**Background**

A lithography scanner's wafer loader must find the centre and notch of every wafer before handing it on. Its optics already throw a lit image of the wafer's rim. We need the detector that reads this image: a small, shielded monochrome board camera, bolted over the optics. Each loader takes three.

**Goals**

- Give 625-line video, 1 V into 75 ohms, of a 4.8 x 3.6 mm image, in step with the host's line and field pulses.
- Hold the sensor package within 0.1 mm of its place in each direction. The whole unit then needs at least 0.25 mm of shift each way for alignment.
- Let no dust or stray light into the optics.
- With the cover off, all picture adjustments are reached from above with every board in place. Boards that part for service go together one way only.

**Constraints**

- Volume: 300 a year.
- Mounting: two M3 threads 30 mm apart, 34 mm to the right of the beam. A 4.5 mm alignment tool enters 33.5 mm to the right and 2.5 mm in front of the beam. Nothing may stand proud of the mounting face.
- Optics: the beam is 6.5 mm across at the mounting face. The lens can focus up to 6 mm above it.
- Room: 75 x 46 mm, 48 mm high, without host cables. Mass: 110 g at most.
- Supply: 12 V within 10%, 2.5 W at most.
- Environment: -10 to +50 °C, filtered air near wafers. No bare metal that rusts. All metalwork is tied to signal ground.
- Handling: a 50 N push on any side of the cover and a 10 g shock do no harm.
- Cost: €400 to make. The maker is a small precision metalwork and electronics shop. No single dedicated tool may cost over €500, and one fitter builds each unit.

The designer's answer:

### What the beam and the hand ask

The image diagonal is 6 mm, and the beam is 6.5 mm across where it enters. The sensor must sit low, because focus ends 6 mm above the mounting face. Two loads matter: a 50 N push on the cover and a 10 g shock on whatever is only plugged in. Nothing moves in service, so alignment rests on screw friction and locking paint.

### Four choices that set the layout

| Choice | Taken | Alternative | Why it loses |
|---|---|---|---|
| Sensor | Glass down in a pocket of the mounting plate | On top of the plate | On a 5 mm plate with a 1 mm seal, the glass alone starts at 6 mm, so the image area is out of focus. A 3 mm plate cures that, but needs a separate locating frame and leaves an M3 stud 1.7 mm of thread. |
| Circuit | Three stacked boards | One flat board | The three have about 3,540 mm² a side; the whole footprint is 75 x 46 = 3,450 mm². |
| Cover | Bent sheet on two posts | Milled box | It starts as 60.5 x 40 x 35.5 mm, or 230 g of aluminium, for a 26 g cover. That milling time works against the €400 aim. |
| Upper boards | Held by their connectors | Spacers and screws | More pieces and fitting time, while contact friction should cover the shock. |

### Bringing the sensor down to the image

The sensor is a bought 16-lead CCD, 12.2 x 11.4 x 3.35 mm. Its pocket is 12.35 x 11.55 mm, so it can stray 0.075 mm each way. Corner reliefs let the square-cornered package seat.

The pocket is 4.35 mm deep: 3.35 mm of package and 1 mm of gasket. That leaves a 0.65 mm floor in the 5 mm plate. The package's back is level with the plate's top, so the image area is below 5 mm.

The gasket is 1.5 mm sponge squeezed by a third. If its gap strays 0.1 mm, the squeeze stays between 27 and 40%. Its 8 mm bore stands 0.4 mm back from the 7.2 mm light opening.

A 1.5 mm steel carrier is screwed to the plate and bonded to the package's back. The leads pass through two slots in it to the sensor board. The carrier's screw holes in the plate are 2.5 mm for M2 screws, so it can settle to the sensor. The screw heads end 0.6 mm inside the mounting face.

The mounting holes are 3.6 mm, which gives M3 screws 0.3 mm each way. At full shift, without twist, the opening still reaches 3.3 mm from the beam's axis, and the beam needs 3.25 mm.

### Stacking the circuit

The sensor board is 30 x 26 mm. The video and power boards are 38 mm square, with 1 mm between their edges and the posts' flats. They stand 6.5 mm apart.

Two connectors join the sensor and video boards: 16 and 20 ways, staggered by 1 mm, so they mate one way only. The posts and the off-centre upper connectors do the same for the power board. Video goes up and the clock comes down through separate connectors. A four-wire jumper brings +5, +15 and -8.2 V and their return down to the video board.

The jumper's rated loads are 5 x 0.2 + 15 x 0.02 + 8.2 x 0.01 = 1.4 W. The budget at the inlet is 1.8 W, to cover conversion and the clock.

Five 2.2 mm holes in the power board let a screwdriver reach the video board's trimmers.

### A cover stiff enough for its push

The tallest capacitor ends 28.6 mm above the plate. Posts 35 mm long leave 6.4 mm above it for host cables to turn. The cover is an inverted U, open at front and back for air and cables.

Its side walls hang 2.25 mm outside the posts, so that the bends clear them by 0.25 mm. The right wall ends 0.25 mm short of the mounting washers and 1 mm above them, so they can still shift.

The worst push is at a wall's lower edge, 33.5 mm below the roof. The stress in the wall is then 50 x 33.5 x 6 / (40 x 2²) = 63 MPa, against about 195 MPa yield. At a free corner the push also twists the wall, which adds 3 x 50 x 20 / (40 x 2²) = 19 MPa of shear.

The roof bends too. In line with a post, the notches and the screw hole leave 28.6 mm of its width, and the mean stress there is 50 x 34.5 x 6 / (28.6 x 2²) = 90 MPa. Beside the screw head it can peak at twice that before the sheet yields. In 1 mm sheet the mean alone would be four times as high, well past yield, and no post stands behind the walls' free corners to stop them. So the cover is 2 mm thick.

A front-to-back push at one end of the roof puts 50 x 53.25 / 46 = 58 N on the nearer post, 37 mm up. The post tips about its 3 mm foot radius, so the stud pulls 58 x 37 / 3 = 715 N. On the 2.3 mm thread relief that is 172 MPa, a little over half the yield of half-hard brass. Tightening loads the stud too, so the posts' torque must be set to suit.

### Pieces and processes at 300 a year

| Piece | Material | Process | What it asks of the shape |
|---|---|---|---|
| Base | Aluminium 6061-T6 | Milled, anodised | Relieved pocket corners; thin floor cut last |
| Shield | Aluminium 5052-H32 | Laser, two bends, screw holes drilled, anodised | 2 mm inside radius; notches clear of the bends; screw holes made after bending, which would pull them oval |
| Standoff, 2 | Brass C360 | Turned from hexagon bar, nickel-plated | Thread relief; drill deeper than the tap |
| Sensor carrier | Steel DC01 | Laser, drilled and tapped, nickel-plated | Slots wider than the sheet is thick |
| Dust gasket | Closed-cell silicone foam | Steel-rule die | Webs over 1.5 mm |
| Insulating film, labels | PET | Laser | Plain outlines |
| Three boards | FR4 | Etched, drilled, routed | Copper clear of edges; only ground copper under screw heads |

Aluminium keeps the mass down: a steel base would add nearly 60 g and break the limit. The steel-rule die is the only dedicated cutting tool. It is cheap, and it leaves no ash beside the sensor's glass.

Anodising insulates, so the base's counterbores and threads and the shield's screw seats stay bare. Ground then runs from carrier to base, posts and cover.

The CCD, connectors, capacitors, chips, screws and washers are bought.

### Building it

1. Screw the sensor board to the carrier, with the film between.
2. Lay the gasket and the CCD in the base, with glue on the CCD's back.
3. Lower the carrier over the leads, notch to the front, and screw it from below. Let the glue set, then solder the leads.
4. Screw in the posts. Plug on the video board, then the power board with its jumper.
5. Set the trimmers; fit the cover, its two screws and the label.
6. Align on the loader, tighten, and lock the washers with paint.

### Check against the brief

| Target | Verdict |
|---|---|
| Video and synchronising | To be tested |
| Sensor within 0.1 mm | Not yet shown: 0.075 mm each way at nominal sizes, which leaves 0.05 mm for the tolerances of pocket and package together. These must be summed from the drawings of both, and the glue film counted in height |
| Shift of 0.25 mm | Met without the tool: 0.3 mm. With the tool in its hole it is just 0.25 mm, with nothing left for tolerances, so that hole must be widened |
| Dust and stray light | To be tested; gasket squeezed 27 to 40% |
| Adjustment from above | Met: two screws free the cover; five access holes |
| Service boards one way only | Met for both plugged boards |
| Mounting pattern, tool | Met: holes 30 mm apart, 5 mm tool hole |
| Nothing proud below | Met: screw heads 0.6 mm and studs 0.2 mm inside |
| Beam 6.5 mm, focus 6 mm | Met with the plate square to its threads: 7.2 mm opening, image area below 5 mm |
| 75 x 46 x 48 mm | Met: 67.8 x about 41 x 43.9 mm, with the jumper's bulge and screw heads |
| 110 g | Met: about 104 g, of which base, cover, posts and carrier make 83 g by volume; the rest would have to be 6 g out |
| 12 V within 10%, 2.5 W | To be tested; 1.8 W budgeted |
| -10 to +50 °C, filtered air | To be tested; what the silicone gasket, glue and paint give off near wafers is to be cleared with the buyer |
| No rusting metal | Met: anodised, plated or stainless |
| Metalwork grounded | To be tested with a meter |
| 50 N push | To be tested: by sum, wall and post stay below yield, the post's tightening apart, and so does the roof, unless its stress beside a screw head peaks at over twice the 90 MPa mean. Pushed front to back at its left end, the cover loads each mounting screw with 110 N sideways; the torque that then keeps the alignment must be worked out |
| 10 g shock | To be tested: allowing 20 g for the boards, they pull 2 N; at an assumed 0.5 N a contact, the 32 upper contacts hold 16 N |
| €400 | Not costed, which must be done before release; served by the sheet cover, plugged boards and one cheap die |
| 300 a year, tools under €500, one fitter | Processes chosen to suit; die to be priced, fitting time to be tested |

Weak spots still open:

- Only friction holds the two large boards. By estimate, 7 N on a host header starts to tip the upper one, so it must be held while plugging until spacers in the corner holes or a cable clamp secure it.
- The carrier also screws on turned half round. Its front notch only warns the fitter; one screw and its holes in carrier and base must move to prevent it. So must one board screw, as the sensor board fits the carrier both ways too.
- The two four-way host headers are alike. Neither carries a supply, but one needs a different key or number of ways.

design.py (build123d, millimetres) builds the pieces and their assembly, and ends with product, the parts list, where each made piece names the folder of its shop programs. Its other words: bodies: what moves as one, the first standing still; joins: how the copies of a body hold; after: joints that move first; order: each copy with the way it comes from, and how far; part_of: the larger machine; yearly: how many are made in a year; spec: the ratings, loads, sizes and flows of such a product; harnesses: wires and cables with their ends, holds and runs, cut to length.

FILE: design.py
"""Wafer loader pre-alignment detector: a three-board CCD camera on a datum plate, under a sheet shield."""
from math import radians, tan

from build123d import *


# Base; the optical axis is the z axis
BASE_L, BASE_W, BASE_T, BASE_X, EDGE_BREAK = 65, 38, 5, 5, 0.2
MOUNT_D, MOUNTS = 3.6, [(34, -15), (34, 15)]  # for the loader's M3 screws, with room to align
TOOL_HOLE_D, TOOL_HOLE = 5, (33.5, -2.5)
WINDOW_D = 7.2  # light opening
CBORE_D, CBORE_DEPTH = 4.4, 3  # left bare, like the threads, so that the carrier screws earth base and shield
RECESS_D, TIP_ROOM = 3, 2  # at the nest's corners and under the board screws

# Standoffs, ISO metric M3 x 0.5 at both ends
POST_X, POST_AF, POST_H, POST_MOUTH = 23, 6, 35, 3.8
POSTS = [(-POST_X, 0), (POST_X, 0)]
M2, M2_CORE, M3, M3_CORE, M3_PITCH = 2, 1.6, 3, 2.5, 0.5
STUD_L, STUD_CHAMFER, RELIEF_D, RELIEF_W = 4.8, 0.4, 2.3, 1.3
POST_THREAD_L, POST_DRILL_L = 8, 10

# Shield
SHIELD_L, SHIELD_W, SHIELD_H, SHIELD_T = 60.5, 40, 35.5, 2  # 1 mm sheet would yield at its screws when a wall is pushed
BEND_R = SHIELD_T  # the tightest bend in this sheet
SHIELD_HOLE_D, CABLE_NOTCH_D, CABLE_NOTCH_X = 3.4, 8, 22  # the rear notches mirror the front ones

# Labels on the roof, the sensor board and the chip
LABEL_T, LABEL, LABEL_X, NUMBER_LABEL, NUMBER_AT = 0.1, (6, 16), 2.5, (9, 4), (-5.2, -10)

# Sensor carrier and sensor board
CARRIER_L, CARRIER_W, CARRIER_T, CARRIER_R = 32, 27, 1.5, 3  # M2 engages only 0.75 d in it, but the screw yields before the thread strips
CARRIER_NOTCH_W, CARRIER_NOTCH_DEPTH, NOTCH_R = 6.5, 3, 0.8
CARRIER_SCREWS = [(13.5, -11), (-13.5, 11)]
BOARD_SCREWS = [(-12.3, -10.3), (12.3, 10.3)]
LEAD_SLOT_L, LEAD_SLOT_W = 12, 2
SENSOR_L, SENSOR_W, SENSOR_CUT, M2_CLEAR = 30, 26, (3.5, 4), 2.4
FILM_T = 0.1  # keeps the board's tracks off the carrier

# CCD, 16-lead package with rows 0.45 inch apart, and its dust gasket
PITCH = 1.27
CCD_L, CCD_W, CCD_H, LID_T, LID_RIM = 12.2, 11.4, 3.35, 0.75, 0.4
CCD_ROWS, CCD_WAYS, CCD_LEAD, CCD_LEAD_L, LEAD_HOLE_D = 9 * PITCH, 8, (0.3, 0.25), 3.5, 0.6
GASKET, GASKET_R, GASKET_BORE = (12.1, 11.3), 1, 8  # its bore stands back from the light opening
GASKET_T, GASKET_FITTED = 1.5, 1  # drawn free; the glass squeezes it by a third

# Nest in the base: it locates the CCD by the package's reference edges
NEST_PLAY, CORNER_INSET = 0.15, 0.8
NEST, NEST_DEPTH = (CCD_L + NEST_PLAY, CCD_W + NEST_PLAY), CCD_H + GASKET_FITTED
NEST_CORNERS = [(x * (NEST[0] / 2 - CORNER_INSET), y * (NEST[1] / 2 - CORNER_INSET)) for x in (-1, 1) for y in (-1, 1)]
LEAD_ROOM, LEAD_ROOM_R, LEAD_ROOM_DEPTH = (NEST[0], 14), 2, 2

BOARD, BOARD_T = 38, 1
CORNER_HOLE_D, CORNER_HOLES = 2.8, [(-16, -16), (16, 16)]
TRIM_HOLE_D, TRIMMERS = 2.2, [(9.3, -10.7), (9.3, -14.7), (11.3, 15.3), (13, 7.1), (-7.3, 9.8)]
TAB_X, TAB_PITCH, TAB_HOLE_D = 16, 2, 1.1
NOTCH_DEPTH, WIRE_NOTCH_Y, WIRE_NOTCH_W, REAR_NOTCH_Y, REAR_NOTCH_W = 3.8, -7.5, 8.2, 12.5, 3

# Phase comparator on the power board, EIAJ SOP-16
CHIP, CHIP_AT, CHIP_WAYS, CHIP_SPAN, CHIP_LEAD, CHIP_FOOT = (10.2, 5.3, 2), (-0.4, -2.9), 8, 7.8, (0.4, 0.15), 0.8

# Can capacitors of the power board: diameter, height and lead pitch, then their places
SMALL_CAN, SMALL_CANS = (6.3, 7.5, 2.5), [(10.8, 2.3), (-1.5, 5.7), (-10.2, -2), (-14, 7.5)]
LARGE_CAN, LARGE_CAN_AT = (8, 11.5, 3.5), (-2.2, 14.6)
TALL_CAN, TALL_CAN_AT = (6.3, 12.5, 2.5), (-11.5, 15.4)
CAN_EDGE_R, SLEEVE_LAP, SLEEVE_T, CRIMP_Z, CRIMP_R, CRIMP_DEPTH = 0.6, 1.1, 0.2, 2, 0.8, 0.3
SCORE_W, SCORE_DEPTH = 0.3, 0.15
CAN_LEAD_D, CAN_LEAD_L, CAN_HOLE_D = 0.5, 1.8, 0.8

STACK_AT, STACK_WAYS, STACK_H = (-6.5, -12), 8, 6.5
OUTPUT_AT = (12.5, -2)  # video goes up apart from the master clock, between the two host sockets on the right
# The sensor links differ in length and are staggered, so that they mate one way only
CLOCK_AT, CLOCK_WAYS, SIGNAL_AT, SIGNAL_WAYS, LINK_H = (-11.2, -2), 8, (11.2, -1), 10, 5
SOCKET_W, SOCKET_H, SOCKET_END, TONGUE_W, TONGUE_H, CONTACT_GRIP = 4.4, 3, 0.9, 2.4, 2.2, 0.02
END_PLAY, LEAD_IN = 0.2, 0.3
TAIL, TAIL_ROWS, KEYWAY = (0.4, 1, 0.2), 4.6, (0.7, 0.6)

# Jumper: four wires at 1.5 mm, from a board-in housing on the power board to a JST ZH header under its notch
WIRE_PITCH, WIRE_WAYS, HEADER_AT = 1.5, 4, (-16.8, WIRE_NOTCH_Y)
HOUSING, HOUSING_AT, CAVITY, CAVITY_DEPTH = (3, 7, 4.5), (-15.5, 0), 1.1, 0.5
TERMINAL_D, TERMINAL_L, TERMINAL_HOLE_D = 0.5, 2.5, 0.7
TERMINALS = [(HOUSING_AT[0], HOUSING_AT[1] + ((WIRE_WAYS - 1) / 2 - n) * WIRE_PITCH) for n in range(WIRE_WAYS)]
JUMPER = [  # net, colour, amps, free length, and the loop that the fitter lays
    ("+5V", "red", 0.2, 44, [(-15.5, -4, 30.5), (-18, -11, 30.5), (-21, -18, 29), (-23, -18.5, 24.5), (-20.5, -13, 23.5), (-18, -8, 23)]),
    ("GND", "green", 0.2, 46, [(-13.5, -3, 31.5), (-10.5, -8, 32.5), (-12.5, -15, 31.5), (-16.5, -20.5, 29.5), (-19.5, -18, 27), (-18, -9, 24.5)]),
    ("+15V", "green", 0.02, 44, [(-13, -3, 30.5), (-10, -8, 31.5), (-12, -15, 30), (-16.5, -20, 28), (-20.5, -17, 25.5), (-18, -10, 23.5)]),
    ("VL", "green", 0.01, 42, [(-13, -3.5, 30), (-9.5, -8, 30), (-11.5, -14, 28), (-16, -19.5, 26), (-20.5, -17, 24), (-17.5, -10, 22.5)]),
]

# Standard parts; a head is its diameter and height, the height of its rim and the diameter of its crown
TRUSS_L, TRUSS_HEAD = 6, (6.9, 1.9, 0.4, 1)  # JIS B1111 M3
PAN_L, PAN_HEAD = 4, (4, 1.6, 0.7, 2.4)  # ISO 7045 M2
CAP_L, CAP_D, CAP_KEY = 5, 3.8, 1.5  # ISO 4762 M2
WASHER_D, WASHER_BORE, WASHER_T = 7, 3.2, 0.5  # ISO 7089 M3
LOCK_D, LOCK_BORE, LOCK_T = 3.6, 2.1, 0.4

# Heights of the undersides
FILM_Z = BASE_T + CARRIER_T
SENSOR_Z = FILM_Z + FILM_T
VIDEO_Z = SENSOR_Z + BOARD_T + LINK_H
POWER_Z = VIDEO_Z + BOARD_T + STACK_H
ROOF_Z = BASE_T + POST_H
LOCK_SEATS = (SENSOR_Z + BOARD_T, BOARD_SCREWS), (CBORE_DEPTH - LOCK_T, CARRIER_SCREWS)

UP, DOWN = (Align.CENTER, Align.CENTER, Align.MIN), (Align.CENTER, Align.CENTER, Align.MAX)


def make_base():
    top = Plane.XY.offset(BASE_T)
    with BuildPart() as base:
        with Locations((BASE_X, 0)):
            Box(BASE_L, BASE_W, BASE_T, align=UP)
        chamfer(base.edges().filter_by(Plane.XY), EDGE_BREAK)
        with BuildSketch(top):
            RectangleRounded(*LEAD_ROOM, LEAD_ROOM_R)
        extrude(amount=-LEAD_ROOM_DEPTH, mode=Mode.SUBTRACT)
        with BuildSketch(top):
            Rectangle(*NEST)
            with Locations(*NEST_CORNERS):
                Circle(RECESS_D / 2)
        extrude(amount=-NEST_DEPTH, mode=Mode.SUBTRACT)
        for d, places in (WINDOW_D, [(0, 0)]), (MOUNT_D, MOUNTS), (TOOL_HOLE_D, [TOOL_HOLE]), (M3, POSTS):
            with Locations(*places):
                Hole(d / 2)
        with Locations(top), Locations(*BOARD_SCREWS):
            Hole(RECESS_D / 2, TIP_ROOM)
        with Locations(*CARRIER_SCREWS), Locations(Rot(180, 0, 0)):
            CounterBoreHole(M3_CORE / 2, CBORE_D / 2, CBORE_DEPTH)  # the M3 tap drill lets the carrier follow the CCD
    return base.part


def make_standoff():
    flat, corner = POST_AF / 2, POST_AF / 2 + 0.5
    drop, sink = (corner - flat) * tan(radians(30)), (POST_MOUTH - M3) / 2
    with BuildPart() as post:
        with BuildSketch(Plane.XZ):
            Polygon((0, -STUD_L), (M3 / 2 - STUD_CHAMFER, -STUD_L), (M3 / 2, STUD_CHAMFER - STUD_L), (M3 / 2, -RELIEF_W),
                    (RELIEF_D / 2, -RELIEF_W), (RELIEF_D / 2, 0), (flat, 0), (corner, drop), (corner, POST_H - drop),
                    (flat, POST_H), (POST_MOUTH / 2, POST_H), (M3 / 2, POST_H - sink), (0, POST_H - sink), align=None)
        revolve(axis=Axis.Z)
        with BuildSketch():
            RegularPolygon(flat, 6, major_radius=False)
        extrude(amount=POST_H, both=True, mode=Mode.INTERSECT)
        with Locations((0, 0, POST_H)):
            Hole(M3 / 2, POST_THREAD_L)
            Hole(M3_CORE / 2, POST_DRILL_L)
    return post.part


def make_shield():
    """The roof's underside is z = 0."""
    hanging = (Align.CENTER, Align.MAX)
    with BuildPart() as shield:
        with BuildSketch(Plane.XZ) as section:
            with Locations((0, SHIELD_T)):
                Rectangle(SHIELD_L, SHIELD_H, align=hanging)
            Rectangle(SHIELD_L - 2 * SHIELD_T, SHIELD_H, align=hanging, mode=Mode.SUBTRACT)
            fillet(section.vertices().group_by(Axis.Y)[-2], BEND_R)
            fillet(section.vertices().group_by(Axis.Y)[-1], BEND_R + SHIELD_T)
        extrude(amount=SHIELD_W / 2, both=True)
        with Locations(*POSTS):
            Hole(SHIELD_HOLE_D / 2)
        with GridLocations(2 * CABLE_NOTCH_X, SHIELD_W, 2, 2):
            Hole(CABLE_NOTCH_D / 2)
    return shield.part


def make_carrier():
    with BuildPart() as carrier:
        with BuildSketch() as outline:
            RectangleRounded(CARRIER_L, CARRIER_W, CARRIER_R)
            with Locations((0, -CARRIER_W / 2)):
                Rectangle(CARRIER_NOTCH_W, 2 * CARRIER_NOTCH_DEPTH, mode=Mode.SUBTRACT)
            fillet(outline.vertices().filter_by_position(Axis.X, -CARRIER_NOTCH_W, CARRIER_NOTCH_W), NOTCH_R)
            with GridLocations(0, CCD_ROWS, 1, 2):
                SlotOverall(LEAD_SLOT_L, LEAD_SLOT_W, mode=Mode.SUBTRACT)
        extrude(amount=CARRIER_T)
        with Locations(*CARRIER_SCREWS, *BOARD_SCREWS):
            Hole(M2 / 2)
    return carrier.part


def make_gasket():
    with BuildPart() as gasket:
        with BuildSketch():
            RectangleRounded(*GASKET, GASKET_R)
            Circle(GASKET_BORE / 2, mode=Mode.SUBTRACT)
        extrude(amount=GASKET_T)
    return gasket.part


def sensor_outline():
    with BuildSketch() as outline:
        Rectangle(SENSOR_L, SENSOR_W)
        with Locations((SENSOR_L / 2, -SENSOR_W / 2), (-SENSOR_L / 2, SENSOR_W / 2)):
            Rectangle(2 * SENSOR_CUT[0], 2 * SENSOR_CUT[1], mode=Mode.SUBTRACT)
        fillet(outline.vertices(), NOTCH_R)
        with Locations(*BOARD_SCREWS):
            Circle(M2_CLEAR / 2, mode=Mode.SUBTRACT)
    return outline.sketch


def make_film():
    with BuildPart() as film:
        with BuildSketch():
            add(sensor_outline())
            with GridLocations(0, CCD_ROWS, 1, 2):
                SlotOverall(LEAD_SLOT_L, LEAD_SLOT_W, mode=Mode.SUBTRACT)
        extrude(amount=FILM_T)
    return film.part


def make_sensor_board():
    with BuildPart() as board:
        extrude(sensor_outline(), BOARD_T)
        with GridLocations(PITCH, CCD_ROWS, CCD_WAYS, 2):
            Hole(LEAD_HOLE_D / 2)
    return board.part


def make_video_board():
    with BuildPart() as board:
        with BuildSketch():
            Rectangle(BOARD, BOARD)
            with GridLocations(2 * TAB_X, 0, 2, 1):  # stubs of the perforated tabs that held it in its panel
                Rectangle(2 * TAB_PITCH, BOARD + TAB_HOLE_D)
                with GridLocations(TAB_PITCH, BOARD + TAB_HOLE_D, 3, 2):
                    Circle(TAB_HOLE_D / 2, mode=Mode.SUBTRACT)
        extrude(amount=BOARD_T)
        with Locations(*CORNER_HOLES):
            Hole(CORNER_HOLE_D / 2)
    return board.part


def make_power_board():
    with BuildPart() as board:
        with BuildSketch():
            Rectangle(BOARD, BOARD)
            for y, width in (WIRE_NOTCH_Y, WIRE_NOTCH_W), (REAR_NOTCH_Y, REAR_NOTCH_W):
                with Locations((-BOARD / 2, y)):
                    RectangleRounded(2 * NOTCH_DEPTH, width, NOTCH_R, mode=Mode.SUBTRACT)
        extrude(amount=BOARD_T)
        with Locations(*CORNER_HOLES):
            Hole(CORNER_HOLE_D / 2)
        with Locations(*TRIMMERS):  # a screwdriver reaches the video board's trimmers through these
            Hole(TRIM_HOLE_D / 2)
        for (_, _, pitch), places in (SMALL_CAN, SMALL_CANS), (LARGE_CAN, [LARGE_CAN_AT]), (TALL_CAN, [TALL_CAN_AT]):
            with Locations(*places), GridLocations(pitch, 0, 2, 1):
                Hole(CAN_HOLE_D / 2)
        with Locations(*TERMINALS):
            Hole(TERMINAL_HOLE_D / 2)
    return board.part


def make_label(size=LABEL):
    with BuildPart() as label:
        Box(*size, LABEL_T, align=UP)
    return label.part


def make_ccd():
    """Its back is z = 0, and the glass lid faces down."""
    with BuildPart() as ccd:
        Box(CCD_L, CCD_W, CCD_H - LID_T, align=DOWN)
        Box(CCD_L - 2 * LID_RIM, CCD_W - 2 * LID_RIM, CCD_H, align=DOWN)
        with Locations((0, 0, CCD_LEAD_L)), GridLocations(PITCH, CCD_ROWS, CCD_WAYS, 2):
            Box(*CCD_LEAD, CCD_LEAD_L + CCD_H / 2, align=DOWN)
    return ccd.part


def make_chip():
    (width, thickness), toe, knee = CHIP_LEAD, CHIP_SPAN / 2, CHIP[2] / 2
    heel = toe - CHIP_FOOT
    with BuildPart() as chip:
        with BuildSketch(*[Plane.YZ.offset((n - (CHIP_WAYS - 1) / 2) * PITCH) for n in range(CHIP_WAYS)]):
            Polygon((0, knee), (heel, knee), (heel, 0), (toe, 0), (toe, thickness), (heel + thickness, thickness),
                    (heel + thickness, knee + thickness), (0, knee + thickness), align=None)
        extrude(amount=width / 2, both=True)
        mirror(about=Plane.XZ)
        with Locations((0, 0, CHIP[2])):
            Box(*CHIP[:2], CHIP[2] - thickness, align=DOWN)
        chamfer(chip.edges().group_by(Axis.Z)[-1], EDGE_BREAK)
    return chip.part


def make_can(d, height, pitch):
    with BuildPart() as can:
        Cylinder(d / 2, height, align=UP)
        fillet(can.edges().filter_by(GeomType.CIRCLE), CAN_EDGE_R)
        with Locations((0, 0, height)):
            Hole(d / 2 - SLEEVE_LAP, SLEEVE_T)  # the sleeve leaves the metal top bare
        if height > 1.5 * d:
            with Locations((0, 0, CRIMP_Z)):
                Torus(d / 2 + CRIMP_R - CRIMP_DEPTH, CRIMP_R, mode=Mode.SUBTRACT)  # the wet type is crimped round its bung
            with BuildSketch(Plane.XY.offset(height - SLEEVE_T)), PolarLocations(0, 3, 15):  # and has a scored vent
                Rectangle(d / 2 - SLEEVE_LAP - SCORE_W / 2, SCORE_W, align=(Align.MIN, Align.CENTER))
            extrude(amount=-SCORE_DEPTH, mode=Mode.SUBTRACT)
        with GridLocations(pitch, 0, 2, 1):
            Cylinder(CAN_LEAD_D / 2, CAN_LEAD_L, align=DOWN)
    return can.part


def make_socket(ways, mated_height):
    length = ways * PITCH
    with BuildPart() as socket:
        Box(length + 2 * SOCKET_END, SOCKET_W, mated_height - 1, align=UP)
        with Locations((0, 0, SOCKET_H)):
            Box(length + 2 * END_PLAY, SOCKET_W, mated_height, align=UP, mode=Mode.SUBTRACT)
            Box(length + 2 * END_PLAY, TONGUE_W, TONGUE_H + END_PLAY, align=DOWN, mode=Mode.SUBTRACT)
        with GridLocations(PITCH, TAIL_ROWS, ways, 2):
            Box(*TAIL, align=UP)
    return socket.part


def make_plug(ways, mated_height):
    """It hangs under its board, whose face is z = 0."""
    length, height = ways * PITCH, mated_height - SOCKET_H
    with BuildPart() as plug:
        Box(length, SOCKET_W, height, align=DOWN)
        with Locations((0, 0, -1)), GridLocations(length - 2 * PITCH, SOCKET_W, 2, 2):
            Box(*KEYWAY, height, align=DOWN, mode=Mode.SUBTRACT)
        Box(length, TONGUE_W + CONTACT_GRIP, height + TONGUE_H, align=DOWN)
        chamfer(plug.edges().group_by(Axis.Z)[0], LEAD_IN)
        with GridLocations(PITCH, TAIL_ROWS, ways, 2):
            Box(*TAIL, align=DOWN)
    return plug.part


def make_wire_housing():
    with BuildPart() as housing:
        Box(*HOUSING, align=UP)
        with GridLocations(0, WIRE_PITCH, 1, WIRE_WAYS):
            Cylinder(TERMINAL_D / 2, TERMINAL_L, align=DOWN)
            with Locations((0, 0, HOUSING[2])):
                Box(CAVITY, CAVITY, CAVITY_DEPTH, align=DOWN, mode=Mode.SUBTRACT)
    return housing.part


def make_screw(d, length, head_d, head_h, rim, crown_d):
    """A cross-recessed screw whose head rounds from its rim to its crown."""
    with BuildPart() as screw:
        with BuildSketch(Plane.XZ):
            with BuildLine():
                Polyline((crown_d / 2, head_h), (0, head_h), (0, -length), (d / 2, -length), (d / 2, 0), (head_d / 2, 0), (head_d / 2, rim))
                RadiusArc((crown_d / 2, head_h), (head_d / 2, rim), 0.7 * head_d)
            make_face()
        revolve(axis=Axis.Z)
        for plane in Plane.XZ, Plane.YZ:
            with BuildSketch(plane), Locations((0, head_h)):
                Trapezoid(d, 0.4 * d, 50, rotation=180, align=(Align.CENTER, Align.MIN))
            extrude(amount=0.12 * d, both=True, mode=Mode.SUBTRACT)
    return screw.part


def make_carrier_screw():
    with BuildPart() as screw:
        Cylinder(M2 / 2, CAP_L, align=DOWN)
        Cylinder(CAP_D / 2, M2, align=UP)
        with BuildSketch(Plane.XY.offset(M2)):
            RegularPolygon(CAP_KEY / 2, 6, major_radius=False)
        extrude(amount=-M2 / 2, mode=Mode.SUBTRACT)
    return screw.part


def make_washer(d, bore, thickness):
    with BuildPart() as washer:
        Cylinder(d / 2, thickness, align=UP)
        Hole(bore / 2)
    return washer.part


if __name__ == "__main__":
    standoff, carrier_screw, small_can = make_standoff(), make_carrier_screw(), make_can(*SMALL_CAN)
    washer, lock_washer = make_washer(WASHER_D, WASHER_BORE, WASHER_T), make_washer(LOCK_D, LOCK_BORE, LOCK_T)
    shield_screw, board_screw = make_screw(M3, TRUSS_L, *TRUSS_HEAD), make_screw(M2, PAN_L, *PAN_HEAD)
    stack_socket, stack_plug, number_label = make_socket(STACK_WAYS, STACK_H), make_plug(STACK_WAYS, STACK_H), make_label(NUMBER_LABEL)
    assembly = Compound(children=[
        Location((0, 0, 0)) * make_base(),  # Base-1
        Location((0, 0, BASE_T - NEST_DEPTH)) * make_gasket(),  # Dust gasket-1
        Location((0, 0, BASE_T)) * make_carrier(),  # Sensor carrier-1
        Location((0, 0, BASE_T)) * make_ccd(),  # CCD-1
        Location((0, 0, FILM_Z)) * make_film(),  # Insulating film-1
        Location((0, 0, SENSOR_Z)) * make_sensor_board(),  # Sensor board-1
        *[Location((*at, z)) * lock_washer for z, places in LOCK_SEATS for at in places],  # Lock washer
        *[Location((*at, SENSOR_Z + BOARD_T + LOCK_T)) * board_screw for at in BOARD_SCREWS],  # Board screw
        *[Location((*at, CBORE_DEPTH - LOCK_T), (180, 0, 0)) * carrier_screw for at in CARRIER_SCREWS],  # Carrier screw
        Location((*SIGNAL_AT, SENSOR_Z + BOARD_T), (0, 0, 90)) * make_socket(SIGNAL_WAYS, LINK_H),  # Sensor socket-1
        Location((*SIGNAL_AT, VIDEO_Z), (0, 0, 90)) * make_plug(SIGNAL_WAYS, LINK_H),  # Sensor plug-1
        Location((*CLOCK_AT, SENSOR_Z + BOARD_T), (0, 0, 90)) * make_socket(CLOCK_WAYS, LINK_H),  # Clock socket-1
        Location((*CLOCK_AT, VIDEO_Z), (0, 0, 90)) * make_plug(CLOCK_WAYS, LINK_H),  # Clock plug-1
        Location((*NUMBER_AT, SENSOR_Z + BOARD_T)) * number_label,  # Number label-1
        Location((0, 0, VIDEO_Z)) * make_video_board(),  # Video board-1
        *[Location((*at, VIDEO_Z + BOARD_T)) * stack_socket for at in (STACK_AT, OUTPUT_AT)],  # Stacking socket
        *[Location((*at, POWER_Z)) * stack_plug for at in (STACK_AT, OUTPUT_AT)],  # Stacking plug
        Location((0, 0, POWER_Z)) * make_power_board(),  # Power board-1
        Location((*HOUSING_AT, POWER_Z + BOARD_T)) * make_wire_housing(),  # Wire housing-1
        Location((*CHIP_AT, POWER_Z + BOARD_T)) * make_chip(),  # Phase comparator-1
        Location((*CHIP_AT, POWER_Z + BOARD_T + CHIP[2])) * number_label,  # Number label-2
        *[Location((*at, POWER_Z + BOARD_T)) * small_can for at in SMALL_CANS],  # Rail capacitor
        Location((*LARGE_CAN_AT, POWER_Z + BOARD_T)) * make_can(*LARGE_CAN),  # Converter capacitor-1
        Location((*TALL_CAN_AT, POWER_Z + BOARD_T)) * make_can(*TALL_CAN),  # Inlet capacitor-1
        *[Location((*at, BASE_T), (0, 0, 30)) * standoff for at in POSTS],  # Standoff
        Location((0, 0, ROOF_Z)) * make_shield(),  # Shield-1
        *[Location((*at, ROOF_Z + SHIELD_T)) * shield_screw for at in POSTS],  # Shield screw
        Location((LABEL_X, 0, ROOF_Z + SHIELD_T)) * make_label(),  # Label-1
        *[Location((*at, BASE_T)) * washer for at in MOUNTS],  # Washer
    ])


def m3_thread(male, at, start, end):
    return {"male": male, "d": M3, "pitch": M3_PITCH, "from": [*at, start], "to": [*at, end]}


ABOVE, BELOW = {"from": [0, 0, 1], "travel": 45}, {"from": [0, 0, -1], "travel": 15}
CANS = ["Inlet capacitor-1", "Converter capacitor-1", *[f"Rail capacitor-{n}" for n in (1, 2, 3, 4)]]
CAVITY_Z = POWER_Z + BOARD_T + HOUSING[2] - CAVITY_DEPTH

product = {
    "name": "Wafer loader pre-alignment detector",
    "yearly": 300,
    "part_of": "wafer loader",
    "spec": {"size": [68, 40, 44], "grams": 104, "volts": 12, "watts": 1.8, "range_c": [-10, 50],
             "mates": [["Base-1", "holes 30"]]},
    "pieces": {
        "Base": {"folder": "base", "material": "aluminium 6061-T6", "finish": "aluminium",
                 "threads": [m3_thread(False, at, BASE_T, 0) for at in POSTS]},
        "Shield": {"folder": "shield", "material": "aluminium 5052-H32", "finish": "aluminium"},
        "Standoff": {"folder": "standoff", "material": "brass C360", "finish": "nickel",
                     "threads": [m3_thread(True, (0, 0), -RELIEF_W, -STUD_L), m3_thread(False, (0, 0), POST_H, POST_H - POST_THREAD_L)]},
        "Sensor carrier": {"folder": "carrier", "material": "steel DC01", "finish": "nickel"},
        "Dust gasket": {"folder": "gasket", "material": "foam", "finish": "black foam"},  # closed-cell silicone sponge
        "Insulating film": {"folder": "film", "material": "PET", "finish": "black plastic"},
        "Label": {"folder": "label", "material": "PET", "finish": "#e0d84a plastic"},
        "Number label": {"folder": "number_label", "material": "PET", "finish": "white plastic"},
        "Sensor board": {"folder": "sensor_board", "material": "FR4", "finish": "#1f6b3c plastic"},
        "Video board": {"folder": "video_board", "material": "FR4", "finish": "#1f6b3c plastic"},
        "Power board": {"folder": "power_board", "material": "FR4", "finish": "#1f6b3c plastic"},
        "CCD": {"bought": "CCD image sensor 1/3 inch, 752 x 582, DIP-16, 15 V 0.1 W", "finish": "dark grey plastic", "grams": 0.9},
        "Phase comparator": {"bought": "IC CD74HC4046ANS, SOP-16", "finish": "black plastic", "grams": 0.2},
        "Sensor socket": {"bought": "board-to-board receptacle 2x10, 1.27 mm", "finish": "#6a6a74 plastic", "grams": 0.4},
        "Sensor plug": {"bought": "board-to-board header 2x10, 1.27 mm, 5 mm mated", "finish": "#6a6a74 plastic", "grams": 0.4},
        "Clock socket": {"bought": "board-to-board receptacle 2x8, 1.27 mm, low", "finish": "#6a6a74 plastic", "grams": 0.3},
        "Clock plug": {"bought": "board-to-board header 2x8, 1.27 mm, 5 mm mated", "finish": "#6a6a74 plastic", "grams": 0.3},
        "Stacking socket": {"bought": "board-to-board receptacle 2x8, 1.27 mm", "finish": "#6a6a74 plastic", "grams": 0.3},
        "Stacking plug": {"bought": "board-to-board header 2x8, 1.27 mm, 6.5 mm mated", "finish": "#6a6a74 plastic", "grams": 0.4},
        "Wire housing": {"bought": "board-in connector, 4 ways, 1.5 mm, with crimped leads", "finish": "white plastic", "grams": 0.2},
        "Rail capacitor": {"bought": "solid capacitor 10 uF 25 V, radial", "finish": "#3a2a96 plastic", "inside": "aluminium", "grams": 0.4},
        "Converter capacitor": {"bought": "solid capacitor 47 uF 25 V, radial", "finish": "#3a2a96 plastic", "inside": "aluminium", "grams": 0.9},
        "Inlet capacitor": {"bought": "electrolytic capacitor 100 uF 25 V, radial", "finish": "black plastic", "inside": "aluminium", "grams": 0.6},
        "Board screw": {"bought": "ISO7045 M2x4", "material": "stainless steel 304", "finish": "stainless steel"},
        "Carrier screw": {"bought": "ISO4762 M2x5", "material": "stainless steel 304", "finish": "stainless steel"},
        "Shield screw": {"bought": "truss head screw JIS B1111 M3x6", "material": "cold-heading steel C10C", "finish": "chrome", "grams": 0.7,
                         "threads": [m3_thread(True, (0, 0), 0, -TRUSS_L)]},
        "Lock washer": {"bought": "spring lock washer M2, small series", "material": "stainless steel 304", "finish": "stainless steel"},
        "Washer": {"bought": "ISO7089 M3", "material": "stainless steel 304", "finish": "stainless steel"},
    },
    "bodies": {"frame": ["Base-1"]},  # nothing moves or lights in service
    "joins": [
        ["CCD-1", "Sensor carrier-1", "glue"], ["CCD-1", "Sensor board-1", "solder"],
        *[[part, "Sensor board-1", "solder"] for part in ("Sensor socket-1", "Clock socket-1")],
        *[[part, "Video board-1", "solder"] for part in ("Sensor plug-1", "Clock plug-1", "Stacking socket-1", "Stacking socket-2")],
        *[[part, "Power board-1", "solder"] for part in ("Stacking plug-1", "Stacking plug-2", "Phase comparator-1", "Wire housing-1", *CANS)],
        # The contact springs press on the tongues; only their friction holds the two large boards, which unplug by hand
        ["Sensor plug-1", "Sensor socket-1", "press"], ["Clock plug-1", "Clock socket-1", "press"],
        *[[f"Stacking plug-{n}", f"Stacking socket-{n}", "press"] for n in (1, 2)],
        ["Label-1", "Shield-1", "glue"], ["Number label-1", "Sensor board-1", "glue"], ["Number label-2", "Phase comparator-1", "glue"],
        *[[f"Washer-{n}", "Base-1", "glue"] for n in (1, 2)],  # loose until the unit is aligned, then stuck by locking paint
    ],
    "harnesses": [{
        "name": "Jumper", "after": "Wire housing-1",  # soldered in the loose power board, and plugged as that goes on
        "ends": {"video": {"board": "Video board-1", "ref": "J4", "after": "@power"},
                 **{f"power{n}": {"on": "Wire housing-1", "by": "lead", "at": [*at, CAVITY_Z], "out": [0, 0, 1]} for n, at in enumerate(TERMINALS, 1)}},
        "runs": [{"via": [f"power{n}", length, *loop, "video"], "dressed": True} for n, (*_, length, loop) in enumerate(JUMPER, 1)],
        "wires": [[net, f"power{n}.1", f"video.{n}", f"AWG28 {colour}", amps] for n, (net, colour, amps, *_) in enumerate(JUMPER, 1)],
    }],
    "order": [
        {"put": ["Base-1"]},
        {"put": ["Dust gasket-1"], **ABOVE},
        {"put": ["CCD-1"], **ABOVE},  # it is bonded and soldered as it lies in the nest, once the carrier is screwed down
        {"group": "sensor", "steps": [
            {"put": ["Sensor board-1"]}, {"put": ["Sensor socket-1", "Clock socket-1"], **ABOVE}, {"put": ["Number label-1"], **ABOVE},
            {"put": ["Insulating film-1"], **BELOW}, {"put": ["Sensor carrier-1"], **BELOW},
            {"put": ["Lock washer-1", "Lock washer-2"], **ABOVE}, {"put": ["Board screw-1", "Board screw-2"], **ABOVE}]},
        {"put": ["@sensor"], **ABOVE},
        {"put": ["Lock washer-3", "Lock washer-4"], **BELOW},
        {"put": ["Carrier screw-1", "Carrier screw-2"], **BELOW},
        {"put": ["Standoff-1", "Standoff-2"], **ABOVE},  # between them the power board reaches its sockets one way only
        {"group": "video", "steps": [
            {"put": ["Video board-1"]}, {"put": ["Sensor plug-1", "Clock plug-1"], **BELOW},
            {"put": ["Stacking socket-1", "Stacking socket-2"], **ABOVE}]},
        {"put": ["@video"], **ABOVE},
        {"group": "power", "steps": [
            {"put": ["Power board-1"]}, {"put": ["Stacking plug-1", "Stacking plug-2"], **BELOW}, {"put": ["Phase comparator-1"], **ABOVE},
            {"put": CANS, **ABOVE}, {"put": ["Number label-2"], **ABOVE}, {"put": ["Wire housing-1"], **ABOVE}]},
        {"put": ["@power"], **ABOVE},
        {"put": ["Shield-1"], **ABOVE},
        {"put": ["Shield screw-1", "Shield screw-2"], **ABOVE},
        {"put": ["Label-1"], **ABOVE},
        {"put": ["Washer-1", "Washer-2"], **ABOVE},
    ],
}
